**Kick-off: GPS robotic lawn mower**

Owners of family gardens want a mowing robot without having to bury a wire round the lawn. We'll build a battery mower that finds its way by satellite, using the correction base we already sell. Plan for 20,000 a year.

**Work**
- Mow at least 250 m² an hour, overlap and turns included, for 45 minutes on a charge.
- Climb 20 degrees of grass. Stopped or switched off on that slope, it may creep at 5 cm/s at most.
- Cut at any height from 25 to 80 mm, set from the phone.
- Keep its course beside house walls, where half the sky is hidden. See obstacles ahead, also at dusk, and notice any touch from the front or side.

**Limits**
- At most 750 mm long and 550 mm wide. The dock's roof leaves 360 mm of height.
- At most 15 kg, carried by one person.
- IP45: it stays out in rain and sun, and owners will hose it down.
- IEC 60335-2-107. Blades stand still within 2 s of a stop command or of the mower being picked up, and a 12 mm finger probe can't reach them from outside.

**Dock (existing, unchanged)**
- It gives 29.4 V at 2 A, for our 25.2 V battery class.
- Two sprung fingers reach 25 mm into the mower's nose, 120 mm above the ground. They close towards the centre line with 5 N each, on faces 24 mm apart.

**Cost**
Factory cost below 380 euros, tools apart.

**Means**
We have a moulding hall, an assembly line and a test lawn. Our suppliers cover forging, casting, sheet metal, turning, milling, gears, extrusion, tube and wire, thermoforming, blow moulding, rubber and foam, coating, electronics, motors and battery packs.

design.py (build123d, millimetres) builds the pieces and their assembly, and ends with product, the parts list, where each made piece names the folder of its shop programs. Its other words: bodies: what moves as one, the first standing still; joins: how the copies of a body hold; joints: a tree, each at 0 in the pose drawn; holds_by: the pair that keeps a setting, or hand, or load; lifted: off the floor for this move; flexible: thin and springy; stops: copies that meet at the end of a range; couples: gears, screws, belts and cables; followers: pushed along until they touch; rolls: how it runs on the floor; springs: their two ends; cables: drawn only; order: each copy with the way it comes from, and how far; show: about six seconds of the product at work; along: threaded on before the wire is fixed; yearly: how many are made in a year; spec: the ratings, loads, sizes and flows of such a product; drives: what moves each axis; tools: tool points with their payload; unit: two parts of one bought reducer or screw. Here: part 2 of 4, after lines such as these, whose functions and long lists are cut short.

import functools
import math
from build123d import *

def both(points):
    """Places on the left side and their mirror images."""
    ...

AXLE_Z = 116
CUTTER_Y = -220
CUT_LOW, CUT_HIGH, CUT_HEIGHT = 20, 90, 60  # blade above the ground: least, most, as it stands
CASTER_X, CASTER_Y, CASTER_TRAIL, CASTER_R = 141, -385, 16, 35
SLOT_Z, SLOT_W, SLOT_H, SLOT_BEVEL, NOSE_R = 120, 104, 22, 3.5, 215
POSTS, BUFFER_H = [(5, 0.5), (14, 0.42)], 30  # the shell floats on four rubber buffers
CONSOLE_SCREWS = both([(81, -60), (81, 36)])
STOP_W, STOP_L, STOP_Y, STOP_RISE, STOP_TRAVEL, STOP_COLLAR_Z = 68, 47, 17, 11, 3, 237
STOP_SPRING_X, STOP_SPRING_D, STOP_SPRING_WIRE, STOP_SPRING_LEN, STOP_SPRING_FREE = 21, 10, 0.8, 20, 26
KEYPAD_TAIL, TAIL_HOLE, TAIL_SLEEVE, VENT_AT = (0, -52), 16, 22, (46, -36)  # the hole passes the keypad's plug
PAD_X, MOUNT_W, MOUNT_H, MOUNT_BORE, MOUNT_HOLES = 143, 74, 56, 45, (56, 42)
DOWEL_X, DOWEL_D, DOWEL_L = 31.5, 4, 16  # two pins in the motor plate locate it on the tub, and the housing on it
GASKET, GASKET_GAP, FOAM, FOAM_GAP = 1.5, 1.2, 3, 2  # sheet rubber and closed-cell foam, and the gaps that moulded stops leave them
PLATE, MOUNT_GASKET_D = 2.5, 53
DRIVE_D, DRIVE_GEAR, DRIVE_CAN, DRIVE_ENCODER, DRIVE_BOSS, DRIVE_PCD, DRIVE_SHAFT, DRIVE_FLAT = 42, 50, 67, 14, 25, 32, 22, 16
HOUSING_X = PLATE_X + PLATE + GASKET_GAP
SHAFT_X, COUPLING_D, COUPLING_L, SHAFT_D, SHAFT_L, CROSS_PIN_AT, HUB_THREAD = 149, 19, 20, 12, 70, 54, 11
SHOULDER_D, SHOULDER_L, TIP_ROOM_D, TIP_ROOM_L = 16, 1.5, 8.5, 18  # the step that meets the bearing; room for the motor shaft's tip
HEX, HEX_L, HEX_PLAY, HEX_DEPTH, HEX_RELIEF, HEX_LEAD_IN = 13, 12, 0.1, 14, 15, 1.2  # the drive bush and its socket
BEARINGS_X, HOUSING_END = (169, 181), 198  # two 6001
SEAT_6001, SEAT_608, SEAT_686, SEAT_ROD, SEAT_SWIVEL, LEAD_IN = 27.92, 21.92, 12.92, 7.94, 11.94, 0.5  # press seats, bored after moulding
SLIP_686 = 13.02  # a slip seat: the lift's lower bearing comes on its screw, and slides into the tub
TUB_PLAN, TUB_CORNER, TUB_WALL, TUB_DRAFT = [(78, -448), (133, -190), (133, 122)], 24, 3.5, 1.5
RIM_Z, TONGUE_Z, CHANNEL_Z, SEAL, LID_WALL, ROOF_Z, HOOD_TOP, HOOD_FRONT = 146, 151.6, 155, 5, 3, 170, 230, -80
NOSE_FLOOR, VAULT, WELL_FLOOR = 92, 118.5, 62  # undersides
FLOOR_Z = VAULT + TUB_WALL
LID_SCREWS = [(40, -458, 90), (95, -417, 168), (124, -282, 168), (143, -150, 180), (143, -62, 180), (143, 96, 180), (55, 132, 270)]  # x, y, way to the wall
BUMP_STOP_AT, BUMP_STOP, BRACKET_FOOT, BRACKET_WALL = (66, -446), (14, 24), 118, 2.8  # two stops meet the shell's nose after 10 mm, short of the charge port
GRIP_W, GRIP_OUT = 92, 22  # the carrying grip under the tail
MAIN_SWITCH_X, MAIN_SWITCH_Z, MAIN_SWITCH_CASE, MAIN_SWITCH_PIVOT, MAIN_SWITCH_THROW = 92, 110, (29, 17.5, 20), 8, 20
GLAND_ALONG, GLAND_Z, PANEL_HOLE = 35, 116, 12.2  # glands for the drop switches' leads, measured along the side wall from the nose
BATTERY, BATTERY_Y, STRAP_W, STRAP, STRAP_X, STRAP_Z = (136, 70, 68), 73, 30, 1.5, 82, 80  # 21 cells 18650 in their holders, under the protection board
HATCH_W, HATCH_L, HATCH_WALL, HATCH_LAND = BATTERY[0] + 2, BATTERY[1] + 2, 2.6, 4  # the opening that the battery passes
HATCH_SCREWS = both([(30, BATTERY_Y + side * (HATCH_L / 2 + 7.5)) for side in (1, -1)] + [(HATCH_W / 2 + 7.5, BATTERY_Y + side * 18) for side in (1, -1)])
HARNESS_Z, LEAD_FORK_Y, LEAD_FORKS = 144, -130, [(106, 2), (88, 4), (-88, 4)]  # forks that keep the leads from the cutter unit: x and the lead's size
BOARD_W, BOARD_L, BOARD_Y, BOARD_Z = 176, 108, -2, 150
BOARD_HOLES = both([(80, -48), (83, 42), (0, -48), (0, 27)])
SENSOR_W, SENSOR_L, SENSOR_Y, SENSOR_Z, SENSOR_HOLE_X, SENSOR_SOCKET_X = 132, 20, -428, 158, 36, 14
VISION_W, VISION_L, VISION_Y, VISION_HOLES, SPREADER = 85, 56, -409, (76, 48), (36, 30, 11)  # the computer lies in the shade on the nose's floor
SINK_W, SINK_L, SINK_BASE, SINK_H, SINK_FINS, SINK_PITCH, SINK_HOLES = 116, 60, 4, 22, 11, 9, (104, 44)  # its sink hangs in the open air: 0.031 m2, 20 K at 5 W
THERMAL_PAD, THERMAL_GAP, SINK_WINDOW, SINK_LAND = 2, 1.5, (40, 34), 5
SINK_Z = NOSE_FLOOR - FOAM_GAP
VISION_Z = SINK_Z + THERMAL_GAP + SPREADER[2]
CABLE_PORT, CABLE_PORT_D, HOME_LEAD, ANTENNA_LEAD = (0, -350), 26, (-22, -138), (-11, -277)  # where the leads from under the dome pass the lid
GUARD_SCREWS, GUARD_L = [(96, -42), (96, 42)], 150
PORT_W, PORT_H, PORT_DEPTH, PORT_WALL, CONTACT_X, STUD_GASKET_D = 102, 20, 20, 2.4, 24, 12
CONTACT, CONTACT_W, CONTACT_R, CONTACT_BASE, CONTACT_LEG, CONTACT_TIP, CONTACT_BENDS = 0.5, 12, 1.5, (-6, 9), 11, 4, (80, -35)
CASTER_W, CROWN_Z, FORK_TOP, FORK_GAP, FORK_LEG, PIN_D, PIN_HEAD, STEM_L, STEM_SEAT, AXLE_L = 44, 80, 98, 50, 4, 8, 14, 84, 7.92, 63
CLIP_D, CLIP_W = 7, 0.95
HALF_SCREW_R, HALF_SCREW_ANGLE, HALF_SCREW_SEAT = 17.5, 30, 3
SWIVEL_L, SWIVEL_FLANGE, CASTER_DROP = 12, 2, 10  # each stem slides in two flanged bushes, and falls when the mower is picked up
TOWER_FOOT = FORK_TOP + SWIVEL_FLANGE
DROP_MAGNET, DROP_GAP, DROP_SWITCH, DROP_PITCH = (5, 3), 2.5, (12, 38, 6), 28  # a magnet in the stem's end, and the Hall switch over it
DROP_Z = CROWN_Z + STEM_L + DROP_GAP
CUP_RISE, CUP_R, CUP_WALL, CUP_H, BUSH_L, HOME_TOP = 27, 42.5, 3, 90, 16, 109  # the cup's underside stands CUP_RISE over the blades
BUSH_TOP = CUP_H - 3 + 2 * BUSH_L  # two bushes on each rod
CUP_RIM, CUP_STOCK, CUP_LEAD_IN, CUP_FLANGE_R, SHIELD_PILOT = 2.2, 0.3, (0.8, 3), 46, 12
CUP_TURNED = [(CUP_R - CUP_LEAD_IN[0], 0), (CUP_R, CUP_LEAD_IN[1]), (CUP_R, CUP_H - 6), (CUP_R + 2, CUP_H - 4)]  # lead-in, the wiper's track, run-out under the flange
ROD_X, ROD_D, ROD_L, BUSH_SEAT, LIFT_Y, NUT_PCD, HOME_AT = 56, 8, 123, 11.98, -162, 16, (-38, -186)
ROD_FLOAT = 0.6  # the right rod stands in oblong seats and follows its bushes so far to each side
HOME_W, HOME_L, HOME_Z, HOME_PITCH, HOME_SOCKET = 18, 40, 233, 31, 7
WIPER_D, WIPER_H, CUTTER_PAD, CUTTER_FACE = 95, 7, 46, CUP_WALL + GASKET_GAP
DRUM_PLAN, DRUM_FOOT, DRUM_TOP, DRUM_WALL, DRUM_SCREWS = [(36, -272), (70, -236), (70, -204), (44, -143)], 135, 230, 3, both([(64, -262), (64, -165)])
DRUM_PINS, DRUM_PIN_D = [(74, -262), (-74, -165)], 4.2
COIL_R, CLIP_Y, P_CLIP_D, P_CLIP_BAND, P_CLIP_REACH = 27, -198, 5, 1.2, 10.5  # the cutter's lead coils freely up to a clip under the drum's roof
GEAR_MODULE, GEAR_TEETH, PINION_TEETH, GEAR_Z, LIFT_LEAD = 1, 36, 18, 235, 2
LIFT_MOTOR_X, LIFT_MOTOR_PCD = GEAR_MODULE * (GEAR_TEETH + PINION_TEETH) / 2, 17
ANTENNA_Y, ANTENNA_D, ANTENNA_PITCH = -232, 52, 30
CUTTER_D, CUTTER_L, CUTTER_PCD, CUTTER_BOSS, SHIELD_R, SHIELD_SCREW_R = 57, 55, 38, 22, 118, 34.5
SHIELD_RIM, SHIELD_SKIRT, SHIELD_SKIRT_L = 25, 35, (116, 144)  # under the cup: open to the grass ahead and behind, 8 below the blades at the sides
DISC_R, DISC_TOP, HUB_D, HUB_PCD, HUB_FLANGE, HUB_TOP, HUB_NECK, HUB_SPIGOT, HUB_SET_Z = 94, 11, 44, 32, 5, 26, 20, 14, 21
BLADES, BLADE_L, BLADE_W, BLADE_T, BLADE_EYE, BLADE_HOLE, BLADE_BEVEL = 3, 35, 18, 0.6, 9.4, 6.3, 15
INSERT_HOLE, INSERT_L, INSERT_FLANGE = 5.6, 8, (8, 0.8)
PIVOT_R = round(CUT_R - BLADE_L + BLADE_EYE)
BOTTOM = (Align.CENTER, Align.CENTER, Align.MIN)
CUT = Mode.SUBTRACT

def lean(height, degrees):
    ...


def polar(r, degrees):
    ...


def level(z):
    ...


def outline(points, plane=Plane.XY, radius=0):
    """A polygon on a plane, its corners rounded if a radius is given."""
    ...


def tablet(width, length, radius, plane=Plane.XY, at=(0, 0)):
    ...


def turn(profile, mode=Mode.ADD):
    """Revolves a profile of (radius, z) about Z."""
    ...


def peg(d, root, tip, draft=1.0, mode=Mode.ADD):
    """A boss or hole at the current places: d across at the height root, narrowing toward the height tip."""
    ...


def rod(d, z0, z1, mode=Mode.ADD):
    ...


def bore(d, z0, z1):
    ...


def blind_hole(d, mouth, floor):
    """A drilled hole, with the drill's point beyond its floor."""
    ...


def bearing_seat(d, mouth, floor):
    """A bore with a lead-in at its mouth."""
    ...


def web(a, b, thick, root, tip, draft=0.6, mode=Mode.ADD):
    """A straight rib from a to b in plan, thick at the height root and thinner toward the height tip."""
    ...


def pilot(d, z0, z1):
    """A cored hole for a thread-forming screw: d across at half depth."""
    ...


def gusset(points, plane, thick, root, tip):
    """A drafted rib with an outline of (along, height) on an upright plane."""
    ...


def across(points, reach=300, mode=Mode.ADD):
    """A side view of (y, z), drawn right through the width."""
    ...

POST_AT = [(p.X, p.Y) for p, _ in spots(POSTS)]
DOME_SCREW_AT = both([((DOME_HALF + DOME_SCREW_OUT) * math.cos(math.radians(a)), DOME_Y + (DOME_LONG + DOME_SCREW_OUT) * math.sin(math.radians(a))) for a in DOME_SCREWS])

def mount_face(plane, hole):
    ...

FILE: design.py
def mount_stops(root, tip):
    """The bosses for screws and dowels that the plate is drawn down on; their noses centre the gasket."""
    with BuildPart() as stops:
        with GridLocations(*MOUNT_HOLES, 2, 2):
            peg(10, root, tip)
        for x, y in both([(MOUNT_HOLES[0] / 2, side * MOUNT_HOLES[1] / 2) for side in (1, -1)]):
            web(polar(MOUNT_GASKET_D / 2 + 0.3, math.degrees(math.atan2(y, x))), (x, y), 3.4, root, tip)
        for side in (1, -1):
            extrude(tablet(2 * (DOWEL_X - MOUNT_GASKET_D / 2), 9, 2, level(root), (side * DOWEL_X, 0)), tip - root, taper=1)
    return stops.part


def dowel_holes(mouth, floor):
    """One round and one oblong, so that the moulding's shrinkage doesn't bind them."""
    with BuildSketch(level(mouth)) as holes:
        with Locations((DOWEL_X, 0)):
            Circle(DOWEL_D / 2 + 0.03)
        with Locations((-DOWEL_X, 0)):
            SlotOverall(DOWEL_D + 0.7, DOWEL_D + 0.06)
    with BuildPart() as pins:
        extrude(holes.sketch, floor - mouth)
    return pins.part


def plate_blank():
    with BuildPart() as plate:
        extrude(mount_face(Plane.XY, DRIVE_BOSS + 0.1), PLATE)
    return plate.part


def make_motor_plate():
    with BuildPart() as plate:
        add(plate_blank())
        with PolarLocations(DRIVE_PCD / 2, 4, 45):
            bore(4.3, 0, PLATE)
        with Locations(*both([(DOWEL_X, 0)])):
            bore(DOWEL_D - 0.02, 0, PLATE)
    return plate.part


def make_motor_gasket():
    with BuildPart() as gasket:
        rod(MOUNT_GASKET_D, 0, GASKET)
        bore(MOUNT_BORE, 0, GASKET)
    return gasket.part


def make_bearing_housing():
    first, second = (x - HOUSING_X for x in BEARINGS_X)
    end, seat, seal, bell = HOUSING_END - HOUSING_X, SEAT_6001 / 2, 29.92 / 2, MOUNT_BORE / 2  # seats for two 6001 and a 12 x 30 x 7 seal
    with BuildPart() as housing:
        extrude(mount_face(Plane.XY, MOUNT_BORE + 2), 3)
        add(mount_stops(0, -GASKET_GAP))
        with GridLocations(*MOUNT_HOLES, 2, 2):
            bore(4.6, 0, -GASKET_GAP)
        turn([(bell, 0), (bell + 3.2, 0), (bell + 2.8, first), (17.8, first), (17.5, end), (seal + 0.6, end), (seal + 0.05, end - 0.6), (seal - 0.07, end - 7), (seat + 0.5, end - 7), (seat, second + 7.4),
              (seat, second), (12.7, second), (12.5, second - 2), (12.7, first + 8), (seat, first + 8), (seat, first + 0.6), (seat + 0.6, first - 3), (bell - 0.4, first - 3)])
        for k in range(6):
            rib = Plane((0, 0, 0), x_dir=(*polar(1, 60 * k), 0), z_dir=(*polar(1, 60 * k - 90), 0))
            add(gusset([(16, first - 1), (bell + 2, first - 1), (bell + 2, first), (16, end - 6)], rib, 2.4, first - 1, end))
        for side in (1, -1):
            extrude(tablet(12, 9, 2, level(3), (side * (DOWEL_X - 1.5), 0)), 3, taper=1)
        add(dowel_holes(-GASKET_GAP, 6), mode=CUT)
    return housing.part


def make_wheel_shaft():
    """Its own two bearings locate it; the drive bush floats in the broached socket of its head."""
    r, head, socket, groove = SHAFT_D / 2, COUPLING_D / 2, (HEX + HEX_PLAY) / 2, BEARINGS_X[1] + 8 - SHAFT_X
    with BuildPart() as shaft:
        turn([(socket + HEX_LEAD_IN, 0), (head - 0.5, 0), (head, 0.5), (head, COUPLING_L - SHOULDER_L), (SHOULDER_D / 2, COUPLING_L - SHOULDER_L), (SHOULDER_D / 2, COUPLING_L), (r, COUPLING_L),
              (r, groove), (5.75, groove), (5.75, groove + 1.1), (r, groove + 1.1), (r, SHAFT_L - 0.8), (r - 0.8, SHAFT_L),
              (3, SHAFT_L), (3, SHAFT_L - HUB_THREAD), (2.5, SHAFT_L - HUB_THREAD), (2.5, SHAFT_L - HUB_THREAD - 2), (0, SHAFT_L - HUB_THREAD - 2),
              (0, TIP_ROOM_L), (TIP_ROOM_D / 2, TIP_ROOM_L), (TIP_ROOM_D / 2, HEX_RELIEF), (socket + 0.05, HEX_RELIEF), (socket + 0.05, HEX_LEAD_IN)])
        hex_socket(HEX + HEX_PLAY, HEX_DEPTH, HEX_DEPTH)
        with Locations(Plane.YZ), Locations((0, CROSS_PIN_AT)):
            bore(4, -r, r)
    return shaft.part


def make_drive_bush():
    """Takes the torque from the whole width of the motor shaft's flat: 190 MPa at 5.2 N m."""
    with BuildPart() as bush:
        with BuildSketch():
            RegularPolygon(HEX / 2, 6, major_radius=False)
        extrude(amount=HEX_L)
        flatted_hole(8.04, 7.02, 0, HEX_L)
    return bush.part


def gearbox(d, length, boss, pcd, thread, deep, shaft, boss_high=2):
    with BuildPart() as box:
        rod(d, 0, -length)
        chamfer(box.edges().filter_by(GeomType.CIRCLE), 0.4)
        rod(boss, 0, boss_high)
        with PolarLocations(pcd / 2, 4, 45):
            bore(thread, 0, -deep)
        bore(shaft + 0.1, boss_high, -deep)
    return box.part


def flatted_shaft(d, length, inside, flat, cut):
    with BuildPart() as shaft:
        rod(d, -inside, length)
        chamfer(shaft.edges().group_by(Axis.Z)[-1], 0.4)
        with Locations((flat, 0, length - cut)):
            Box(d, d, cut, align=BOTTOM, mode=CUT)
    return shaft.part


def make_wheel_gearbox():
    return gearbox(DRIVE_D, DRIVE_GEAR, DRIVE_BOSS, DRIVE_PCD, 4, 8, 8, 2.5)


def make_wheel_motor():
    with BuildPart() as motor:
        rod(DRIVE_D - 0.2, -DRIVE_GEAR, -DRIVE_GEAR - DRIVE_CAN)
        fillet(motor.edges().group_by(Axis.Z)[0], 1.2)
        rod(DRIVE_D - 4, -DRIVE_GEAR - DRIVE_CAN, -DRIVE_GEAR - DRIVE_CAN - DRIVE_ENCODER)
    return motor.part


def make_wheel_motor_shaft():
    return flatted_shaft(8, DRIVE_SHAFT, 8, 7, DRIVE_FLAT)


# ================================================================ Tub, lid and what they hold
def plan(half, radius, z, grow=0.0):
    """A symmetric outline from the corners of its left half, at the height z, grown all round."""
    with BuildSketch(level(z)) as sketch:
        add(outline(half + [(-x, y) for x, y in half[::-1]], radius=radius))
        if grow:
            offset(amount=grow)
    return sketch.sketch


def tub_plan(z, grow=0.0):
    return plan(TUB_PLAN, TUB_CORNER, z, grow)


def hatch_plan(z, grow=0.0):
    return tablet(HATCH_W + 2 * grow, HATCH_L + 2 * grow, 2 + grow, level(z), (0, BATTERY_Y))


def tub_body(sink):
    """The tub's outside, or with sink its room: low at the nose, vaulted over the cutter, deep for motors and battery."""
    top = RIM_Z + 3 * sink
    floor = [(-480, NOSE_FLOOR + sink), (-372 - sink / 2, NOSE_FLOOR + sink), (-348 - sink / 2, VAULT + sink), (-98 + sink, VAULT + sink), (-94 + sink, WELL_FLOOR + sink), (150, WELL_FLOOR + sink)]
    with BuildPart() as body:
        extrude(tub_plan(top, lean(top - RIM_Z, TUB_DRAFT) - sink), 50 - top, taper=TUB_DRAFT)
        extrude(outline([*floor, (150, 200), (-480, 200)], Plane.YZ.offset(-200), 6), 400, dir=(1, 0, 0), mode=Mode.INTERSECT)
    return body.part


def wall_face(a, b, along, z):
    """The tub's outside between the corners a and b of its plan, so far along from a, at the height z; it looks outward."""
    run = (Vector(*b) - Vector(*a)).normalized()
    out = Vector(run.Y, -run.X)
    return Plane(Vector(*a, z) + run * along - out * lean(RIM_Z - z, TUB_DRAFT), x_dir=run, z_dir=out - Vector(0, 0, lean(1, TUB_DRAFT)))


def bracket(width, length, radius, at):
    """A cup on the tub's outside, open below."""
    with BuildPart() as cup:
        extrude(tablet(width, length, radius, level(RIM_Z), at), BRACKET_FOOT - RIM_Z, taper=0.6)
        inside = 2 * BRACKET_WALL
        extrude(tablet(width - inside, length - inside, radius - BRACKET_WALL, level(BRACKET_FOOT), at), RIM_Z - 3 - BRACKET_FOOT, taper=0.6, mode=CUT)
    return cup.part


def floating_seat(mouth, floor):
    """The oblong seat of the right guide rod, with its lead-in."""
    def slot(z, grow):
        with BuildSketch(level(z)) as sketch, Locations(ROD_AT[1]):
            SlotOverall(ROD_D + 2 * (ROD_FLOAT + grow), ROD_D + 0.1 + 2 * grow)
        return sketch.sketch
    with BuildPart() as seat:
        extrude(slot(mouth, 0), floor - mouth)
        loft([slot(mouth, LEAD_IN), slot(mouth + math.copysign(LEAD_IN, floor - mouth), 0)])
    return seat.part


CASTER_AT = both([(CASTER_X, CASTER_Y)])
LID_SCREW_AT = both([(x, y) for x, y, _ in LID_SCREWS])
LID_TIES = [((side * x, y), (side * (x + polar(12, way)[0]), y + polar(12, way)[1])) for x, y, way in LID_SCREWS for side in (1, -1)]
GUARD_SCREW_AT = both([(x, CUTTER_Y + y) for x, y in GUARD_SCREWS])
ROD_AT = both([(ROD_X, CUTTER_Y)])
WIPER_SCREWS = [(x, CUTTER_Y + y) for x, y in (polar(WIPER_D / 2 + 3, 45 + 90 * k) for k in range(4))]
PAD_FACES = [Plane((side * PAD_X, 0, AXLE_Z), x_dir=(0, side, 0), z_dir=(side, 0, 0)) for side in (1, -1)]
NOSE_FACE = wall_face(*both(TUB_PLAN[:1])[::-1], TUB_PLAN[0][0], SLOT_Z)
SWITCH_FACE = wall_face(*both(TUB_PLAN[-1:]), TUB_PLAN[-1][0] - MAIN_SWITCH_X, MAIN_SWITCH_Z)
GLAND_FACES = [Plane((side * f.origin.X, f.origin.Y, f.origin.Z), z_dir=(side * f.z_dir.X, f.z_dir.Y, f.z_dir.Z)) for f in [wall_face(*TUB_PLAN[:2], GLAND_ALONG, GLAND_Z)] for side in (1, -1)]
DROP_SCREWS = [(x, y + side * DROP_PITCH / 2) for x, y in CASTER_AT for side in (1, -1)]
VISION_SCREWS, SINK_SCREWS = (both([(width / 2, VISION_Y + side * length / 2) for side in (1, -1)]) for width, length in (VISION_HOLES, SINK_HOLES))
CUP_FLANGE = CUT_LOW + CUP_RISE + CUP_H - 3  # its underside at the lowest cut


@functools.cache
def tub_moulding():
    outside, room = tub_body(0), tub_body(TUB_WALL)
    cups = [bracket(GRIP_W, 2 * GRIP_OUT, 8, (0, TUB_PLAN[-1][1])), *(bracket(*BUMP_STOP, 6.5, at) for at in both([BUMP_STOP_AT]))]
    (fx, fy), (rx, ry) = POST_AT[0], POST_AT[2]
    well, wing, stops, dowels, oblong = WELL_FLOOR + TUB_WALL, RIM_Z - 3, mount_stops(-16, GASKET_GAP), dowel_holes(GASKET_GAP, -12), floating_seat(CUP_FLANGE, FLOOR_Z)
    with BuildPart() as brackets:  # outside the sealed room: wings for casters and shell posts, lugs for the lid, pads for the drives, grip and bump stops
        for side in (1, -1):
            left = lambda points: [(side * x, y) for x, y in points][::side]
            extrude(outline(left([(75, CASTER_Y - 20), (CASTER_X + 14, CASTER_Y - 20), (fx + 16, fy - 16), (fx + 16, fy + 15), (95, fy + 15)]), level(wing), 6), 3, dir=(0, 0, 1))
            extrude(outline(left([(120, ry - 15), (rx + 13, ry - 15), (rx + 13, ry + 15), (120, ry + 15)]), level(wing), 4), 3, dir=(0, 0, 1))
            for a, b, foot in (((CASTER_X, CASTER_Y), (85, CASTER_Y - 12), TOWER_FOOT + 4), ((CASTER_X, CASTER_Y), (92, CASTER_Y + 26), 120), ((CASTER_X, CASTER_Y), (fx + 10, fy - 12), 126),
                               ((fx + 13, fy - 11), (98, fy - 11), 126), ((fx + 12, fy + 11), (100, fy + 11), 126), ((rx + 10, ry - 12), (125, ry - 12), 124), ((rx + 10, ry + 12), (125, ry + 12), 124)):
                web((side * a[0], a[1]), (side * b[0], b[1]), 2.8, wing, foot)
        with Locations(*CASTER_AT):
            peg(19.4, RIM_Z, TOWER_FOOT, 0.7)
        with Locations(*DROP_SCREWS):
            peg(6.8, RIM_Z, DROP_Z, 0.6)
        with Locations(*SINK_SCREWS):  # stops for the sink's gasket
            rod(8, NOSE_FLOOR, SINK_Z)
        add(cups)
        with Locations(*LID_SCREW_AT):
            peg(9, RIM_Z, CHANNEL_Z)
            peg(9, RIM_Z, RIM_Z - 7)
        for a, b in LID_TIES:
            web(a, b, 3, RIM_Z, RIM_Z - 7)
        with Locations(*PAD_FACES):
            peg(MOUNT_GASKET_D + 1.4, -16, 0)
            add(stops)
    with BuildPart() as fittings:  # inside: seats for the cutter unit, the battery, the main switch and the boards
        with Locations((0, CUTTER_Y)):
            peg(WIPER_D + 6, FLOOR_Z - 1, FLOOR_Z + WIPER_H)
        with Locations(*WIPER_SCREWS):
            peg(7, FLOOR_Z - 1, FLOOR_Z + WIPER_H)
        with Locations(*[(x + side * (d / 2 + 2.5), LEAD_FORK_Y) for x, d in LEAD_FORKS for side in (1, -1)]):
            peg(4.8, FLOOR_Z - 1, HARNESS_Z + 7, 0.6)
        with Locations(*ROD_AT):
            peg(14.6, FLOOR_Z - 1, CUP_FLANGE)
        with Locations((0, LIFT_Y)):
            peg(19, FLOOR_Z - 1, FLOOR_Z + 7)
        with Locations(*DRUM_SCREWS, *GUARD_SCREW_AT):
            peg(8.5, FLOOR_Z - 1, DRUM_FOOT)
        for x, y in DRUM_PINS:
            web((x, y), (math.copysign(DRUM_SCREWS[0][0], x), y), 2.4, FLOOR_Z - 1, DRUM_FOOT - 1)
        with Locations(*DRUM_PINS):
            peg(DRUM_PIN_D + 0.2, FLOOR_Z - 1, DRUM_FOOT + 4, 0.6)
        with Locations(*VISION_SCREWS):
            peg(7, NOSE_FLOOR + 2, VISION_Z)
        with Locations(*SINK_SCREWS):
            peg(8, NOSE_FLOOR + 2, SINK_Z + 13)
        with Locations(*both([(STRAP_X, BATTERY_Y)])):
            peg(9.5, well - 1, STRAP_Z)
        with Locations(*BOARD_HOLES):
            peg(15, well - 1, BOARD_Z - 13, 1.5)
            peg(7.2, BOARD_Z - 13, BOARD_Z)
        extrude(hatch_plan(well - 1, 2.8), 12, taper=1)
        with Locations(*HATCH_SCREWS):
            peg(6.4, well - 1, well + 9)
        for x, y in [*HATCH_SCREWS, BOARD_HOLES[-1]]:  # ties to the battery's collar
            web((x, y), (x * 0.88, y) if abs(x) > HATCH_W / 2 else (x, BATTERY_Y + (y - BATTERY_Y) * 0.7), 3.4, well - 1, well + 8)
        for side in (1, -1):
            web((side * 45, -93), (side * 45, BATTERY_Y - HATCH_L / 2), 2.6, well - 1, well + 10)
            web((side * 110, -93), (side * 110, 118), 2.6, well - 1, well + 10)
            web((side * 20, -345), (side * 20, CUTTER_Y - 45), 2.6, FLOOR_Z - 1, FLOOR_Z + 7)
            x = MAIN_SWITCH_X + side * (MAIN_SWITCH_CASE[1] / 2 + 1.3)  # keep the main switch from turning
            extrude(tablet(2.8, 8, 1, level(well - 1), (x, TUB_PLAN[-1][1] - 6.6)), MAIN_SWITCH_Z + 11 - well, taper=0.6)
    with BuildPart() as tub:
        add([outside, brackets.part])
        extrude(tub_plan(RIM_Z), TONGUE_Z - RIM_Z, taper=TUB_DRAFT)
        add(room, mode=CUT)
        add(fittings.part)
        with Locations(*CASTER_AT):  # one reamed bore takes both bushes
            bearing_seat(SEAT_SWIVEL, RIM_Z, TOWER_FOOT)
            bearing_seat(SEAT_SWIVEL, TOWER_FOOT, RIM_Z)
        with Locations(*DROP_SCREWS):
            pilot(2.3, DROP_Z, DROP_Z - 10)
        extrude(tablet(*SINK_WINDOW, 2, level(NOSE_FLOOR), (0, VISION_Y)), TUB_WALL, taper=-1, mode=CUT)
        with Locations(*VISION_SCREWS):
            pilot(2.3, VISION_Z, NOSE_FLOOR + 2)
        with Locations(*SINK_SCREWS):
            pilot(2.8, SINK_Z, SINK_Z + 10.5)
        with Locations(*POST_AT):
            bore(6.6, wing - 1, RIM_Z)
        with Locations(*LID_SCREW_AT):
            pilot(3.3, CHANNEL_Z, CHANNEL_Z - 14)
        with Locations(*PAD_FACES):
            peg(MOUNT_BORE, 0, -17, 1, CUT)
            with GridLocations(*MOUNT_HOLES, 2, 2):
                pilot(3.3, GASKET_GAP, -12)
            add(dowels, mode=CUT)
        with Locations(NOSE_FACE), Locations(*both([(CONTACT_X, 0)])):
            bore(4.3, 1, -TUB_WALL - 1)
        with Locations((0, CUTTER_Y)):
            bearing_seat(WIPER_D - 0.5, FLOOR_Z + WIPER_H, FLOOR_Z)
            peg(2 * CUP_R + 4, FLOOR_Z, VAULT - 1, 1, CUT)
        with Locations(ROD_AT[0]):
            bearing_seat(SEAT_ROD, CUP_FLANGE, FLOOR_Z)
        add(oblong, mode=CUT)
        with Locations(*WIPER_SCREWS):
            pilot(2.3, FLOOR_Z + WIPER_H, FLOOR_Z)
        extrude(hatch_plan(WELL_FLOOR), 16, taper=-0.6, mode=CUT)
        with Locations(*HATCH_SCREWS):
            pilot(2.3, WELL_FLOOR, WELL_FLOOR + 10)
        with Locations((0, LIFT_Y)):  # seat for a 686, which the screw holds down on its shoulder
            bearing_seat(SLIP_686, FLOOR_Z + 7, FLOOR_Z + 2)
            bore(10.5, FLOOR_Z, FLOOR_Z + 2)
        with Locations(*DRUM_SCREWS):
            pilot(2.8, DRUM_FOOT, FLOOR_Z + 1)
        with Locations(*GUARD_SCREW_AT):
            pilot(2.8, VAULT, DRUM_FOOT - 3)
        with Locations(*both([(STRAP_X, BATTERY_Y)])):
            pilot(3.3, STRAP_Z, well + 1)
        with Locations(*BOARD_HOLES):
            peg(9.6, WELL_FLOOR, BOARD_Z - 16, 1.5, CUT)
            pilot(2.3, BOARD_Z, BOARD_Z - 11)
    return tub.part


def make_tub():
    moulding = tub_moulding()
    with BuildPart() as tub:
        add(moulding)
        with Locations(SWITCH_FACE, *GLAND_FACES):
            bore(PANEL_HOLE, 1, -TUB_WALL - 1)
    return tub.part


def make_battery_hatch():
    """The battery stands on its ribs; rim and bosses are the stop for its gasket."""
    top = WELL_FLOOR - FOAM_GAP
    with BuildPart() as hatch:
        extrude(hatch_plan(top, HATCH_LAND + 7.4), -HATCH_WALL)
        extrude(hatch_plan(top, HATCH_LAND + 2.2), FOAM_GAP)
        with Locations(*HATCH_SCREWS):
            rod(6.4, top, WELL_FLOOR)
            bore(3.2, top - HATCH_WALL, WELL_FLOOR)
        extrude(hatch_plan(top, HATCH_LAND + 0.4), FOAM_GAP, mode=CUT)
        for y in (-22, 0, 22):
            web((6 - HATCH_W / 2, BATTERY_Y + y), (HATCH_W / 2 - 6, BATTERY_Y + y), 1.8, top, WELL_FLOOR + TUB_WALL)
        for x in (-30, 30):
            web((x, BATTERY_Y - 28), (x, BATTERY_Y + 28), 1.8, top, WELL_FLOOR + TUB_WALL)
    return hatch.part


def make_hatch_gasket():
    with BuildPart() as gasket:
        extrude(hatch_plan(0, HATCH_LAND), FOAM)
        extrude(hatch_plan(0), FOAM, mode=CUT)
    return gasket.part


def make_lid_seal():
    with BuildPart() as seal:
        extrude(tub_plan(0, 0.6), SEAL)
        extrude(tub_plan(0, -4.2), SEAL, mode=CUT)
    return seal.part


SENSOR_SCREWS = both([(SENSOR_HOLE_X, SENSOR_Y)])
STOP_RESTS = both([(STOP_W / 2 + 1, STOP_Y - 12), (STOP_W / 2 + 1, STOP_Y + 12)])


def lid_body(sink):
    foot = RIM_Z + 2 - bool(sink)
    with BuildPart() as body:
        extrude(tub_plan(foot, -4.5 - sink), HOOD_TOP - foot, taper=2)
        roof = [(-480, ROOF_Z - sink), (HOOD_FRONT + sink, ROOF_Z - sink), (HOOD_FRONT + 2 + sink, HOOD_TOP - sink), (150, HOOD_TOP - sink)]
        extrude(outline([*roof, (150, 100), (-480, 100)], Plane.YZ.offset(-200), 4), 400, dir=(1, 0, 0), mode=Mode.INTERSECT)
    return body.part

def make_lid():
    outside, room = lid_body(0), lid_body(LID_WALL)
    top, lip = CHANNEL_Z + LID_WALL, RIM_Z + 2
    with BuildPart() as channel:
        extrude(tub_plan(lip, 1), CHANNEL_Z - lip, taper=1)
        extrude(tub_plan(CHANNEL_Z, -4.5), lip - CHANNEL_Z, taper=1, mode=CUT)
    with BuildPart() as lid:
        extrude(tub_plan(top, 3.8), lip - top, taper=1)
        with BuildSketch(level(CHANNEL_Z)):
            for a, b in LID_TIES:
                SlotCenterPoint(((a[0] + b[0]) / 2, (a[1] + b[1]) / 2), a, 12)
        extrude(amount=LID_WALL)
        add(outside)
        add([room, channel.part], mode=CUT)
        with Locations(*DOME_SCREW_AT):
            peg(9.2, ROOF_Z - 1, ROOF_Z - 13.5)
            pilot(3.3, ROOF_Z, ROOF_Z - 11)
        with Locations(*CONSOLE_SCREWS):
            peg(8.5, HOOD_TOP - 1, HOOD_TOP - 14.5)
            pilot(2.8, HOOD_TOP, HOOD_TOP - 12)
        with Locations(*SENSOR_SCREWS):
            peg(7, ROOF_Z - 1, SENSOR_Z)
            pilot(2.3, SENSOR_Z, SENSOR_Z + 9.5)
        with Locations(*both([(STOP_SPRING_X, STOP_Y)])):
            peg(STOP_SPRING_D - 2.2, HOOD_TOP, HOOD_TOP + 5, 3)
            peg(4, HOOD_TOP + 5, HOOD_TOP, 1, CUT)
        with Locations(*STOP_RESTS):
            peg(4, HOOD_TOP, STOP_COLLAR_Z - 2 - STOP_TRAVEL)
        with Locations(*LID_SCREW_AT):
            bore(4.6, CHANNEL_Z, top)
        with Locations((0, STOP_Y), VENT_AT):
            bore(PANEL_HOLE, HOOD_TOP, HOOD_TOP - LID_WALL)
        with Locations(KEYPAD_TAIL):
            bore(TAIL_HOLE, HOOD_TOP, HOOD_TOP - LID_WALL)
        with Locations(CABLE_PORT):
            bore(CABLE_PORT_D, ROOF_Z, ROOF_Z - LID_WALL)
        with Locations(HOME_LEAD, ANTENNA_LEAD):
            bore(12, ROOF_Z, ROOF_Z - LID_WALL)
        extrude(plan(DRUM_PLAN, 12, ROOF_Z, 4), -LID_WALL, mode=CUT)
    return lid.part


GUARD_FACE = [(88, VAULT), (132, VAULT), (199.5, 64), (202, 37), (206.5, 30)]
GUARD_BACK = [(204.3, 28.4), (199.4, 36), (196.9, 62.6), (131, VAULT - 3), (88, VAULT - 3)]


def make_side_guard():
    """Keeps fingers and toes from the blades, and stops the shell in a bump from the side; its lip shows under the sill."""
    with BuildPart() as guard:
        extrude(outline(GUARD_FACE + GUARD_BACK, Plane.XZ), GUARD_L / 2 + 5, both=True)
        for y in (-60, 0, 60):
            add(gusset([(131, VAULT - 2), (198.5, 63), (200.3, 42)], Plane.XZ.offset(y), 3, VAULT, 40))
        across([(-GUARD_L / 2 - 2, 20), (GUARD_L / 2 + 2, 20), (GUARD_L / 2, VAULT), (-GUARD_L / 2, VAULT)], mode=Mode.INTERSECT)
        with Locations(*GUARD_SCREWS):
            bore(3.9, VAULT - 3, VAULT)
    return guard.part


def make_charge_port():
    """z = 0 is its back, +z is ahead."""
    with BuildPart() as port:
        extrude(tablet(PORT_W + 2 * PORT_WALL, PORT_H + 2 * PORT_WALL, 4.4, level(PORT_DEPTH)), -PORT_DEPTH, taper=1)
        extrude(tablet(PORT_W, PORT_H, 2, level(PORT_DEPTH)), PORT_WALL - PORT_DEPTH, taper=1, mode=CUT)
        web((0, -PORT_H / 2 - 1), (0, PORT_H / 2 + 1), 4.4, PORT_WALL, PORT_DEPTH - 2)
        for x, y in both([(CONTACT_X, CONTACT_W / 2 + 1.2), (CONTACT_X, -CONTACT_W / 2 - 1.2)]):  # keep the contacts from turning
            web((x - 5, y), (x + 5, y), 2, PORT_WALL, PORT_WALL + 1.5)
        with Locations((0, 0, PORT_DEPTH - NOSE_R)):
            Cylinder(NOSE_R - 0.1, 60, rotation=(90, 0, 0), mode=Mode.INTERSECT)
        with Locations(*both([(CONTACT_X, 0)])):
            rod(STUD_GASKET_D + 7, 0, -GASKET_GAP)
            bore(STUD_GASKET_D + 1.6, 0, -GASKET_GAP)
            bore(4.3, 0, PORT_WALL)
    return port.part


def make_stud_gasket():
    """Grips the stud, whose thread is wet with sealant."""
    with BuildPart() as gasket:
        rod(STUD_GASKET_D, 0, GASKET)
        bore(3.5, 0, GASKET)
    return gasket.part


def bent_strip(start, runs, angles, thick, radius, width):
    """A strip whose underside starts at (start, 0) along +x in XZ: straight runs between bends of an inside radius."""
    at, heading, under, over = Vector(start, 0), 0, [], []
    way = lambda degrees: Vector(*polar(1, degrees))
    for run, angle in zip(runs, [*angles, 0]):
        side, end = way(heading + 90), at + way(heading) * run
        under.append([at, end])
        over.append([at + side * thick, end + side * thick])
        at = end
        if angle:
            r = radius + thick if angle > 0 else -radius
            centre = at + side * r
            turns = [way(heading + 90 + angle * t) for t in (0, 0.5, 1)]
            under.append([centre - w * r for w in turns])
            over.append([centre - w * (r - thick) for w in turns])
            at, heading = under[-1][-1], heading + angle
    with BuildPart() as part:
        with BuildSketch(Plane.XZ):
            with BuildLine():
                for points in [*under, *over, [under[0][0], over[0][0]], [under[-1][-1], over[-1][-1]]]:
                    ThreePointArc(*points) if len(points) == 3 else Line(*points)
            make_face()
        extrude(amount=width / 2, both=True)
    return part.part


CONTACT_RUNS = [CONTACT_BASE[1] - CONTACT_BASE[0], CONTACT_LEG, CONTACT_TIP]


def make_charge_contact():
    strip = bent_strip(CONTACT_BASE[0], CONTACT_RUNS, CONTACT_BENDS, CONTACT, CONTACT_R, CONTACT_W)
    with BuildPart() as contact:
        add(strip)
        bore(4.3, 0, CONTACT)
    return contact.part


STRAP_R, STRAP_FOOT = 2, 17
STRAP_RISE = WELL_FLOOR + TUB_WALL + BATTERY[2] + FOAM_GAP - STRAP_Z
STRAP_RUNS = [STRAP_FOOT, STRAP_RISE - 2 * STRAP_R - STRAP, BATTERY[0] - 2, STRAP_RISE - 2 * STRAP_R - STRAP, STRAP_FOOT]
STRAP_BENDS = (90, -90, -90, 90)


def make_battery_strap():
    strip = bent_strip(-(STRAP_RUNS[2] / 2 + 2 * STRAP_R + STRAP + STRAP_FOOT), STRAP_RUNS, STRAP_BENDS, STRAP, STRAP_R, STRAP_W)
    with BuildPart() as strap:
        add(strip)
        with Locations(*both([(STRAP_X, 0)])):
            bore(4.8, 0, STRAP)
        bore(6, STRAP_RISE, STRAP_RISE + STRAP)
    return strap.part


def make_battery_pad():
    with BuildPart() as pad:
        extrude(tablet(BATTERY[0] - 12, STRAP_W, 3), FOAM)
    return pad.part


def make_battery():
    with BuildPart() as pack:
        Box(*BATTERY, align=BOTTOM)
        fillet(pack.edges().filter_by(Axis.X), 4)
    return pack.part


def make_main_board():
    with BuildPart() as board:
        extrude(tablet(BOARD_W, BOARD_L, 3), 1.6)
        with Locations(*[(x, y - BOARD_Y) for x, y in BOARD_HOLES]):
            bore(3.2, 0, 1.6)
    return board.part


def make_sensor_board():
    with BuildPart() as board:
        extrude(tablet(SENSOR_W, SENSOR_L, 3), 1.6)
        with Locations(*both([(SENSOR_HOLE_X, 0)])):
            bore(3.2, 0, 1.6)
    return board.part


def make_home_board():
    """Its Hall sensor finds the top of the lift's stroke."""
    with BuildPart() as board:
        extrude(tablet(HOME_W, HOME_L, 3), 1.6)
        with GridLocations(0, HOME_PITCH, 1, 2):
            bore(2.7, 0, 1.6)
    return board.part


def make_vision_computer():
    """Its heat spreader points down, its sockets up."""
    with BuildPart() as module:
        extrude(tablet(VISION_W, VISION_L, 3), 1.6)
        extrude(tablet(*SPREADER[:2], 1), -SPREADER[2])
        with BuildSketch(level(1.6)), Locations((0, VISION_L / 2 - 5)):
            Rectangle(60, 6)
        extrude(amount=5)
        with GridLocations(*VISION_HOLES, 2, 2):
            bore(3.2, 0, 1.6)
    return module.part


SINK_SECTION = [(SINK_W / 2, 0), (SINK_W / 2, SINK_BASE),
                *[(((SINK_FINS - 1) / 2 - k) * SINK_PITCH + dx, z) for k in range(SINK_FINS) for dx, z in ((1.3, SINK_BASE), (0.8, SINK_H), (-0.8, SINK_H), (-1.3, SINK_BASE))],
                (-SINK_W / 2, SINK_BASE), (-SINK_W / 2, 0)]


def make_heat_sink():
    """Closes the window in the nose's floor; its fins run along the way."""
    with BuildPart() as sink:
        extrude(outline(SINK_SECTION), SINK_L / 2, both=True)
        with Locations(Plane.XZ), GridLocations(*SINK_HOLES, 2, 2):
            bore(3.9, 0, -SINK_BASE)
    return sink.part


def make_sink_gasket():
    with BuildPart() as gasket:
        extrude(tablet(SINK_WINDOW[0] + 2 * SINK_LAND, SINK_WINDOW[1] + 2 * SINK_LAND, 2 + SINK_LAND), FOAM)
        extrude(tablet(*SINK_WINDOW, 2), FOAM, mode=CUT)
    return gasket.part


def make_thermal_pad():
    with BuildPart() as pad:
        Box(*SPREADER[:2], THERMAL_PAD, align=BOTTOM)
    return pad.part


# ================================================================ Caster; the origin is on the ground under the swivel
FORK_HALF = FORK_GAP / 2 + FORK_LEG
FORK_SIDE = [(11, CROWN_Z + 4), (-10, CROWN_Z + 4), (-CASTER_TRAIL - 11, CASTER_R), (-CASTER_TRAIL - 7, CASTER_R - 9), (-CASTER_TRAIL + 6, CASTER_R - 9), (11.5, CROWN_Z - 6)]


def fork_moulding():
    slant = lean(CROWN_Z - CASTER_R, 0.6)
    half = [(FORK_GAP / 2 - slant, CROWN_Z), (FORK_GAP / 2 + slant, 2 * CASTER_R - CROWN_Z), (FORK_HALF + slant, 2 * CASTER_R - CROWN_Z), (FORK_HALF - slant, CROWN_Z + 1), (FORK_HALF - 3.5, CROWN_Z + 4)]
    with BuildPart() as fork:
        extrude(outline(half + [(-x, z) for x, z in half[::-1]], Plane.XZ), 50, both=True)
        across(FORK_SIDE, mode=Mode.INTERSECT)
        peg(16, CROWN_Z + 3, FORK_TOP)
        for side in (1, -1):
            add(gusset([(side * 6, CROWN_Z + 3), (side * 24, CROWN_Z + 3), (side * 24, CROWN_Z + 4), (side * 6, FORK_TOP - 3)], Plane.XZ, 2.8, CROWN_Z + 3, FORK_TOP))
        bore(STEM_SEAT, CROWN_Z, FORK_TOP)
    return fork.part


def make_caster_fork():
    moulding = fork_moulding()
    with BuildPart() as fork:
        add(moulding)
        with Locations(Plane.YZ), Locations((-CASTER_TRAIL, CASTER_R)):
            bore(PIN_D + 0.1, -40, 40)
    return fork.part


def pin_profile(length):
    """Half section of a headed pin; z = 0 under the head."""
    r = PIN_D / 2
    return [(0, -2.8), (PIN_HEAD / 2 - 0.5, -2.8), (PIN_HEAD / 2, -2.3), (PIN_HEAD / 2, 0), (r, 0), (r, length - 0.6), (r - 0.6, length), (0, length)]


def headed_pin(length, groove):
    with BuildPart() as pin:
        turn(pin_profile(length))
        turn([(CLIP_D / 2, groove), (PIN_D, groove), (PIN_D, groove + CLIP_W), (CLIP_D / 2, groove + CLIP_W)], CUT)  # for a DIN 6799 clip 7
    return pin.part


STEM_GROOVE, AXLE_GROOVE = RIM_Z + SWIVEL_FLANGE + CASTER_DROP - CROWN_Z, 2 * FORK_HALF + 0.3


def make_caster_stem():
    pin = headed_pin(STEM_L, STEM_GROOVE)
    with BuildPart() as stem:
        add(pin)
        blind_hole(DROP_MAGNET[0] + 0.1, STEM_L, STEM_L - DROP_MAGNET[1])
    return stem.part


def make_caster_axle():
    return headed_pin(AXLE_L, AXLE_GROOVE)


def make_caster_wheel_half():
    """Two halves meet rim to rim at z = 0; two screws from each side hold them together."""
    side, wall = CASTER_W / 2, 2.8
    with BuildPart() as half:
        with BuildSketch(Plane.XZ):
            with BuildLine():
                ThreePointArc((CASTER_R, 0), (CASTER_R - 3.2, 12), (21, side))
                Polyline((21, side), (11.5, side), (SEAT_608 / 2, side - LEAD_IN), (SEAT_608 / 2, side - 7), (9.6, side - 7), (9.8, 0), (13.2, 0), (13.6, side - wall), (20.2, side - wall))  # seat for a 608
                ThreePointArc((20.2, side - wall), (CASTER_R - 5.6, 10.6), (CASTER_R - wall, 0))
                Line((CASTER_R - wall, 0), (CASTER_R, 0))
            make_face()
        revolve(axis=Axis.Z)
        for k in range(6):
            web(polar(13, 60 * k), polar(23, 60 * k), 1.8, side - 2.6, 8)
        with PolarLocations(HALF_SCREW_R, 2, HALF_SCREW_ANGLE):
            peg(10.4, side - 2, 0)
            peg(6.4, side, HALF_SCREW_SEAT, 0.6, CUT)
            bore(3.2, HALF_SCREW_SEAT, 0)
        for angle in (-HALF_SCREW_ANGLE, 180 - HALF_SCREW_ANGLE):
            web(polar(12.5, angle), polar(HALF_SCREW_R, angle), 4.4, side - 2, 0)
        with PolarLocations(HALF_SCREW_R, 2, -HALF_SCREW_ANGLE):
            peg(7, side - 2, 0)
            pilot(2.3, 0, 12)
            peg(4, side, 14, 1, CUT)
        with PolarLocations(11.5, 2, 45):  # pins that find the other half's sockets
            peg(1.7, 0, -2, 2)
        with PolarLocations(11.5, 2, -45):
            peg(1.8, 0, 2.3, 2, CUT)
    return half.part


# ================================================================ Cutter and lift
NUT_AT, HOME_SPOT = (0, LIFT_Y - CUTTER_Y), (HOME_AT[0], HOME_AT[1] - CUTTER_Y)


@functools.cache
def cup_casting():
    """z = 0 is its underside, on the cutter's axis. The motor stands on its floor, and its wall takes the heat out into the disc's draught."""
    flange = CUP_H - 3
    with BuildPart() as room:
        peg(2 * (CUP_R - CUP_RIM), CUP_H, CUP_WALL, 1.05)
        fillet(room.edges().group_by(Axis.Z)[0], 1.5)
    with BuildPart() as cup:
        with BuildSketch(level(flange)):
            Circle(CUP_FLANGE_R)
            RectangleRounded(40, 2 * CUP_FLANGE_R, 4)
            SlotOverall(2 * ROD_X + 17.6, 26)
            SlotCenterPoint((0, NUT_AT[1] - 15), NUT_AT, 25)
            Polygon((-24, NUT_AT[1] - 21), (24, NUT_AT[1] - 21), (12, NUT_AT[1]), (-12, NUT_AT[1]), align=None)
            SlotCenterPoint((HOME_SPOT[0] * 0.8, HOME_SPOT[1] * 0.8), HOME_SPOT, 13)
        extrude(amount=3)
        peg(2 * (CUP_R + CUP_STOCK + lean(flange, 0.55)), flange, 0, 0.55)
        add(room.part, mode=CUT)
        rod(CUTTER_PAD, CUP_WALL, CUTTER_FACE)
        with Locations(*both([(ROD_X, 0)])):
            peg(17.4, CUP_H, BUSH_TOP)
        with Locations(HOME_SPOT):
            peg(10.6, CUP_H, HOME_TOP, 1.2)
            peg(6.8, HOME_TOP, HOME_TOP - 3, 5.5, CUT)
            peg(5.8, flange, HOME_TOP - 5, 2.4, CUT)
        with Locations(NUT_AT):
            peg(11, CUP_H, flange, 5.5, CUT)
        with BuildSketch(level(CUP_WALL)), PolarLocations(SHIELD_SCREW_R + 1.5, 4):
            SlotOverall(11, 8)
        extrude(amount=SHIELD_PILOT - 0.5, taper=3)
        peg(CUTTER_BOSS + 0.6, CUTTER_FACE, 0, 4.7, CUT)
    return cup.part


def make_motor_cup():
    """Turned to a true 85 for the wiper, with a lead-in."""
    casting, flange = cup_casting(), CUP_H - 3
    with BuildPart() as cup:
        add(casting)
        turn([*CUP_TURNED, (CUP_TURNED[-1][0], 0)], CUT)
        with Locations(*both([(ROD_X, 0)])):
            bore(BUSH_SEAT, BUSH_TOP, flange)
        with Locations(NUT_AT), PolarLocations(NUT_PCD / 2, 2):
            bore(3.2, flange, CUP_H)
        with PolarLocations(SHIELD_SCREW_R, 4):
            blind_hole(2.9, 0, SHIELD_PILOT)
        with PolarLocations(CUTTER_PCD / 2, 4, 45):
            bore(4.5, 0, CUTTER_FACE)
    return cup.part


ANTENNA_SCREWS = both([(ANTENNA_PITCH / 2, ANTENNA_Y)])
CLIP_SCREW = (P_CLIP_REACH - COIL_R, CLIP_Y)
HOME_SCREWS = [(HOME_AT[0], HOME_AT[1] + side * HOME_PITCH / 2) for side in (1, -1)]


def make_guide_drum():
    under, stop = DRUM_TOP - DRUM_WALL, CUT_HIGH + CUP_RISE + BUSH_TOP
    oblong = floating_seat(stop, FLOOR_Z + ROD_L + 0.5)
    with BuildPart() as drum:
        extrude(plan(DRUM_PLAN, 12, DRUM_FOOT), DRUM_TOP - DRUM_FOOT, taper=1)
        with BuildSketch(level(DRUM_FOOT)):
            for x, y in DRUM_SCREWS:
                SlotCenterPoint((x * 0.8, y), (x, y), 13)
            for x, y in DRUM_PINS:
                SlotCenterPoint((x * 0.9, y), (x, y), 10)
        extrude(amount=3)
        extrude(plan(DRUM_PLAN, 12, DRUM_FOOT, -2.5), under - DRUM_FOOT, taper=1, mode=CUT)
        with Locations(*ROD_AT):  # towers that take the bushes at the highest cut, and hold the rods' upper ends
            peg(23.6, DRUM_TOP, stop + 2.6)
            peg(14.2, stop, FLOOR_Z + ROD_L + 3)
            peg(18.8, under, stop, 1, CUT)
        with Locations(ROD_AT[0]):
            bearing_seat(ROD_D + 0.15, stop, FLOOR_Z + ROD_L + 0.5)
        add(oblong, mode=CUT)
        with Locations(CLIP_SCREW):
            peg(8, DRUM_TOP, under + 14)
            pilot(2.8, under, under + 11.5)
        with Locations(*DRUM_PINS):
            bore(DRUM_PIN_D, DRUM_FOOT, DRUM_FOOT + 3)
        with Locations((0, LIFT_Y)):  # seat for a 686
            peg(18.5, DRUM_TOP, GEAR_Z - 1)
            bearing_seat(SEAT_686, under, under + 5)
            bore(10.5, under + 5, GEAR_Z)
        with Locations((LIFT_MOTOR_X, LIFT_Y)):
            bore(12.2, under, DRUM_TOP)
            with PolarLocations(LIFT_MOTOR_PCD / 2, 4, 45):
                bore(2.7, under, DRUM_TOP)
        with Locations(*HOME_SCREWS):
            peg(6, DRUM_TOP, HOME_Z)
            pilot(1.75, HOME_Z, under + 0.6)
        with Locations(*ANTENNA_SCREWS):
            bore(3.4, under, DRUM_TOP)
        with Locations(*DRUM_SCREWS):
            bore(3.9, DRUM_FOOT, DRUM_FOOT + 3)
    return drum.part


def make_guide_rod():
    with BuildPart() as guide:
        rod(ROD_D, 0, ROD_L)
        chamfer(guide.edges().filter_by(GeomType.CIRCLE), 0.3)
    return guide.part


def gear_face(teeth, backlash=0.15):
    """Involute teeth, 20 degrees; one tooth points along +x."""
    pitch = GEAR_MODULE * teeth / 2
    base, root, tip = pitch * math.cos(math.radians(20)), pitch - 1.25 * GEAR_MODULE, pitch + GEAR_MODULE
    involute = lambda r: math.degrees(math.tan(a := math.acos(min(base / r, 1))) - a)
    half = lambda r: 90 / teeth - math.degrees(backlash / 2 / pitch) + involute(pitch) - involute(r)
    radii = [root, max(base, root + 0.3), pitch, tip]
    with BuildSketch() as face:
        with BuildLine():
            for k in range(teeth):
                a, b = 360 * k / teeth, 360 * (k + 1) / teeth
                rising, falling = ([polar(r, a + way * half(r)) for r in radii] for way in (-1, 1))
                for flank in (rising, falling):
                    Line(*flank[:2])
                    ThreePointArc(*flank[1:])
                Line(rising[-1], falling[-1])
                Line(falling[0], polar(root, b - half(root)))
        make_face()
    return face.sketch


def flatted_hole(d, flat, z0, z1):
    with BuildSketch(level(z0)) as hole:
        Circle(d / 2)
        with Locations((flat, 0)):
            Rectangle(d, d, mode=CUT)
    extrude(hole.sketch, z1 - z0, mode=CUT)


def make_lift_gear():
    with BuildPart() as gear:
        extrude(gear_face(GEAR_TEETH), 6)
        turn([(6.2, 3), (14, 3), (14.2, 6), (6, 6)], CUT)
        flatted_hole(6.08, 5.58, 0, 6)  # slides on to the flat, under a clip
    return gear.part


def make_lift_pinion():
    with BuildPart() as pinion:
        extrude(gear_face(PINION_TEETH), 8)
        rod(GEAR_MODULE * (PINION_TEETH + 2.6), 0, 1.3)  # a shroud under the gear's teeth keeps it on
        turn([(4.2, 2.5), (5.8, 2.5), (6, 8), (4, 8)], CUT)
        flatted_hole(3.9, 3.4, 0, 6)  # blind: pressed home on the shaft's end
    return pinion.part


def make_lead_screw():
    """Tr8 x 2 with journals of 6; z = 0 is the lower shoulder, the upper one has 0.4 of end play. The thread is drawn plain"""
    length = DRUM_TOP - DRUM_WALL - FLOOR_Z - 7
    with BuildPart() as screw:
        rod(8, 0, length - 0.4)
        rod(6, -5, length + 17)
        turn([(2, length + 14), (3, length + 14), (3, length + 14.75), (2, length + 14.75)], CUT)  # for a DIN 6799 clip 4
        with Locations((5.5, 0, GEAR_Z - FLOOR_Z - 7)):
            Box(6, 6, 10, align=BOTTOM, mode=CUT)
    return screw.part


def make_lead_nut():
    with BuildPart() as nut:
        rod(22, 0, 3.5)
        rod(10.2, -1.5, 13.5)
        bore(8.05, -1.5, 13.5)
        with PolarLocations(NUT_PCD / 2, 4):
            bore(3, 0, 3.5)
    return nut.part


def make_lift_gearbox():
    return gearbox(22, 18, 12, LIFT_MOTOR_PCD, 2.5, 4, 4)


def make_lift_motor():
    with BuildPart() as motor:
        rod(21.8, -18, -50)
        rod(20, -50, -58)
    return motor.part


def make_lift_motor_shaft():
    return flatted_shaft(4, 12, 4, 3.5, 8)


def make_cutter_motor():
    case = gearbox(CUTTER_D, CUTTER_L, CUTTER_BOSS, CUTTER_PCD, 4, 8, 8)
    with BuildPart() as motor:
        add(case)
        turn([(CUTTER_D / 2 - 0.6, -10), (CUTTER_D / 2, -10), (CUTTER_D / 2, -42), (CUTTER_D / 2 - 0.6, -42)], CUT)
    return motor.part


def make_cutter_gasket():
    with BuildPart() as gasket:
        rod(CUTTER_D - 2, 0, GASKET)
        bore(CUTTER_PAD + 1, 0, GASKET)
    return gasket.part


def make_cutter_shaft():
    shaft = flatted_shaft(8, 20, 8, 7, 15)
    with BuildPart() as rotor:
        add(shaft)
        bore(4, 20, 11)
    return rotor.part


SHIELD_EDGE = [(side * y, -z) for side in (-1, 1) for y, z in [(2 * SHIELD_R, SHIELD_RIM), (SHIELD_SKIRT_L[1] / 2, SHIELD_RIM), (SHIELD_SKIRT_L[0] / 2, SHIELD_SKIRT)][::-side]]


def make_blade_shield():
    """z = 0 lies under the cup."""
    with BuildPart() as shield:
        turn([(27, 0), (60, 0), (SHIELD_R - 7, -10.5), (SHIELD_R - 3.5, -13.5), (SHIELD_R, 2 - SHIELD_RIM), (SHIELD_R + 0.4, -SHIELD_SKIRT - 1), (SHIELD_R - 2.1, -SHIELD_SKIRT - 1),
              (SHIELD_R - 2.7, 1.6 - SHIELD_RIM), (SHIELD_R - 5.8, -15), (SHIELD_R - 8.2, -12.9), (59.7, -2.6), (27, -2.6)])
        across([*SHIELD_EDGE, (2 * SHIELD_R, 1), (-2 * SHIELD_R, 1)], mode=Mode.INTERSECT)
        with PolarLocations(SHIELD_SCREW_R, 4):
            bore(3.9, 0, -3)
    return shield.part


def make_blade_disc():
    """z = 0 is the blades' underside."""
    with BuildPart() as disc:
        turn([(HUB_SPIGOT / 2 + 0.05, DISC_TOP), (30, DISC_TOP), (70, 4), (DISC_R - 2.6, 4), (DISC_R - 2.4, 8), (DISC_R - 0.2, 8), (DISC_R, 1), (69.7, 1), (29.7, DISC_TOP - 3), (HUB_SPIGOT / 2 + 0.05, DISC_TOP - 3)])
        for k in range(2 * BLADES):
            web(polar(56, 180 * k / BLADES), polar(DISC_R - 1.5, 180 * k / BLADES), 2.2, 3.9, 7.5)
        with PolarLocations(PIVOT_R, BLADES):
            peg(12, 3, INSERT_L + 4.5)
            bore(INSERT_HOLE, 1, INSERT_L + 2.5)
            bore(INSERT_FLANGE[0] + 0.2, 1, 1 + INSERT_FLANGE[1])
        with PolarLocations(HUB_PCD / 2, BLADES, 60):
            bore(4.5, 0, DISC_TOP)
    return disc.part


HUB_FOOT, HUB_FLOOR = DISC_TOP - 4, CUP_RISE + CUTTER_FACE - 20


def make_disc_hub():
    with BuildPart() as hub:
        turn([(2.25, HUB_FOOT), (HUB_SPIGOT / 2 - 0.5, HUB_FOOT), (HUB_SPIGOT / 2, HUB_FOOT + 0.5), (HUB_SPIGOT / 2, DISC_TOP), (HUB_D / 2, DISC_TOP), (HUB_D / 2, DISC_TOP + HUB_FLANGE),
              (HUB_NECK / 2, DISC_TOP + HUB_FLANGE), (HUB_NECK / 2, HUB_TOP - 0.5), (HUB_NECK / 2 - 0.5, HUB_TOP), (4.4, HUB_TOP), (4, HUB_TOP - 0.4), (4, HUB_FLOOR), (2.25, HUB_FLOOR)])
        with PolarLocations(HUB_PCD / 2, BLADES, 60):
            bore(4, DISC_TOP, DISC_TOP + HUB_FLANGE)
        with Locations(Plane.YZ), Locations((0, HUB_SET_Z)):
            bore(4, 0, HUB_NECK)
    return hub.part


def make_blade():
    """Swings about the origin; both long edges cut."""
    edge, land = BLADE_W / 2, BLADE_T / math.tan(math.radians(BLADE_BEVEL))
    with BuildPart() as blade:
        extrude(outline([(-edge, 0), (edge, 0), (edge - land, BLADE_T), (land - edge, BLADE_T)], Plane.YZ.offset(-BLADE_EYE)), BLADE_L, dir=(1, 0, 0))
        bore(BLADE_HOLE, 0, BLADE_T)
    return blade.part


# ================================================================ Standard and bought parts, to their sizes
def pan_screw(d, length, head, high, point=0.0):
    with BuildPart() as screw:
        tip = [(0.1 * d, -length), (d / 2, point - length)] if point else [(0.39 * d, -length), (d / 2, 0.12 * d - length)]
        turn([(0, -length), *tip, (d / 2, 0), (head / 2, 0), (head / 2, 0.5 * high), (0.32 * head, high), (0, high)])
        with BuildSketch(level(high)):
            Rectangle(0.5 * head, 0.1 * head)
            Rectangle(0.1 * head, 0.5 * head)
        extrude(amount=-0.55 * high, mode=CUT)
    return screw.part


def make_tapping_screw(d, length):
    return pan_screw(d, length, 1.9 * d, 0.83 * d, 0.8 * d)


def make_machine_screw(d, length):
    return pan_screw(d, length, {2.5: 5, 3: 5.6, 4: 8}[d], {2.5: 2.1, 3: 2.4, 4: 3.1}[d])


def hex_socket(across_flats, top, deep):
    with BuildSketch(level(top)) as socket:
        RegularPolygon(across_flats / 2, 6, major_radius=False)
    extrude(socket.sketch, -deep, mode=CUT)


def make_cap_screw(d, length):
    head, key = {4: (7, 3), 6: (10, 5)}[d]
    with BuildPart() as screw:
        turn([(0, -length), (0.4 * d, -length), (d / 2, 0.1 * d - length), (d / 2, 0), (head / 2, 0), (head / 2, 0.9 * d), (0.45 * head, d), (0, d)])
        hex_socket(key, d, 0.55 * d)
    return screw.part


def make_set_screw():
    with BuildPart() as screw:
        turn([(0, -5), (1.55, -5), (2, -4.5), (2, 0), (0, 0)])
        hex_socket(2, 0, 2)
    return screw.part


def make_blade_screw():
    with BuildPart() as screw:
        turn([(0, -8), (1.6, -8), (2, -7.5), (2, 0), (3, 0), (3, 1), (5.5, 1), (5.5, 2), (4, 3.2), (0, 3.2)])
        hex_socket(2.5, 3.2, 2)
    return screw.part


def make_nut(d, across_flats, high):
    with BuildPart() as nut:
        with BuildSketch():
            RegularPolygon(across_flats / 2, 6, major_radius=False)
            Circle(d / 2, mode=CUT)
        extrude(amount=high)
    return nut.part


def make_lock_nut(d, across_flats, high):
    with BuildPart() as nut:
        add(make_nut(d, across_flats, high))
        add(make_ring(d, 0.94 * across_flats, 1.8, high))
    return nut.part


def make_ring(inside, outside, high, z=0):
    with BuildPart() as part:
        rod(outside, z, z + high)
        if inside:
            bore(inside, z, z + high)
    return part.part


def make_inner_ring(inside, outside, wide):
    return make_ring(inside, inside + 0.32 * (outside - inside), wide)


def make_outer_ring(inside, outside, wide):
    """With the bearing's balls and seals as one solid"""
    r, shield, R = (inside + 0.32 * (outside - inside)) / 2 + 0.03, (outside - 0.3 * (outside - inside)) / 2, outside / 2
    with BuildPart() as part:
        turn([(r, 0.3), (shield, 0.3), (shield, 0), (R, 0), (R, wide), (shield, wide), (shield, wide - 0.3), (r, wide - 0.3)])
    return part.part


def make_e_clip(groove, outside, thick):
    with BuildPart() as clip:
        add(make_ring(groove, outside, thick))
        extrude(outline([(0, -0.41 * groove), (outside, -0.55 * groove), (outside, 0.55 * groove), (0, 0.41 * groove)]), thick, mode=CUT)
    return clip.part


def make_circlip():
    with BuildPart() as clip:
        add(make_ring(11.5, 15.2, 1))
        with Locations((7.5, 2.2), (7.5, -2.2)):
            rod(3.4, 0, 1)
            bore(1.7, 0, 1)
        with Locations((7, 0)):
            Box(6, 1, 3, mode=CUT)
    return clip.part


def make_shaft_seal():
    with BuildPart() as seal:
        turn([(7.5, 0), (14.5, 0), (15, 0.7), (15, 6.3), (14.5, 7), (13, 7), (12.8, 2), (8.2, 2), (8.4, 6.5), (7.5, 6.6), (6, 5), (7.4, 2)])
    return seal.part


def make_wiper():
    r = WIPER_D / 2
    with BuildPart() as wiper:
        turn([(r, 0), (r, WIPER_H), (CUP_R + 2, WIPER_H), (CUP_R + 1.2, 5), (CUP_R - 0.4, 2.5), (CUP_R - 0.4, 1.5), (CUP_R + 2.2, 0)])
    return wiper.part


def make_buffer():
    """Rubber, plates and stud as one solid"""
    with BuildPart() as buffer:
        turn([(3, 0), (10, 0), (10, 2), (7.5, BUFFER_H / 2), (10, BUFFER_H - 2), (10, BUFFER_H), (3, BUFFER_H), (3, BUFFER_H + 18), (0, BUFFER_H + 18), (0, 6), (3, 6)])
    return buffer.part


def make_antenna():
    with BuildPart() as antenna:
        rod(ANTENNA_D, 0, 14)
        fillet(antenna.edges().group_by(Axis.Z)[-1], 4)
        with Locations(*both([(ANTENNA_PITCH / 2, 0)])):
            bore(3, 0, 6)
    return antenna.part


def make_stop_switch():
    with BuildPart() as switch:
        turn([(0, -22), (5.5, -22), (5.5, -12), (6, -12), (6, 0), (8.5, 0), (8.5, 4), (4.05, 4), (4.05, -4.5), (0, -4.5)])
    return switch.part
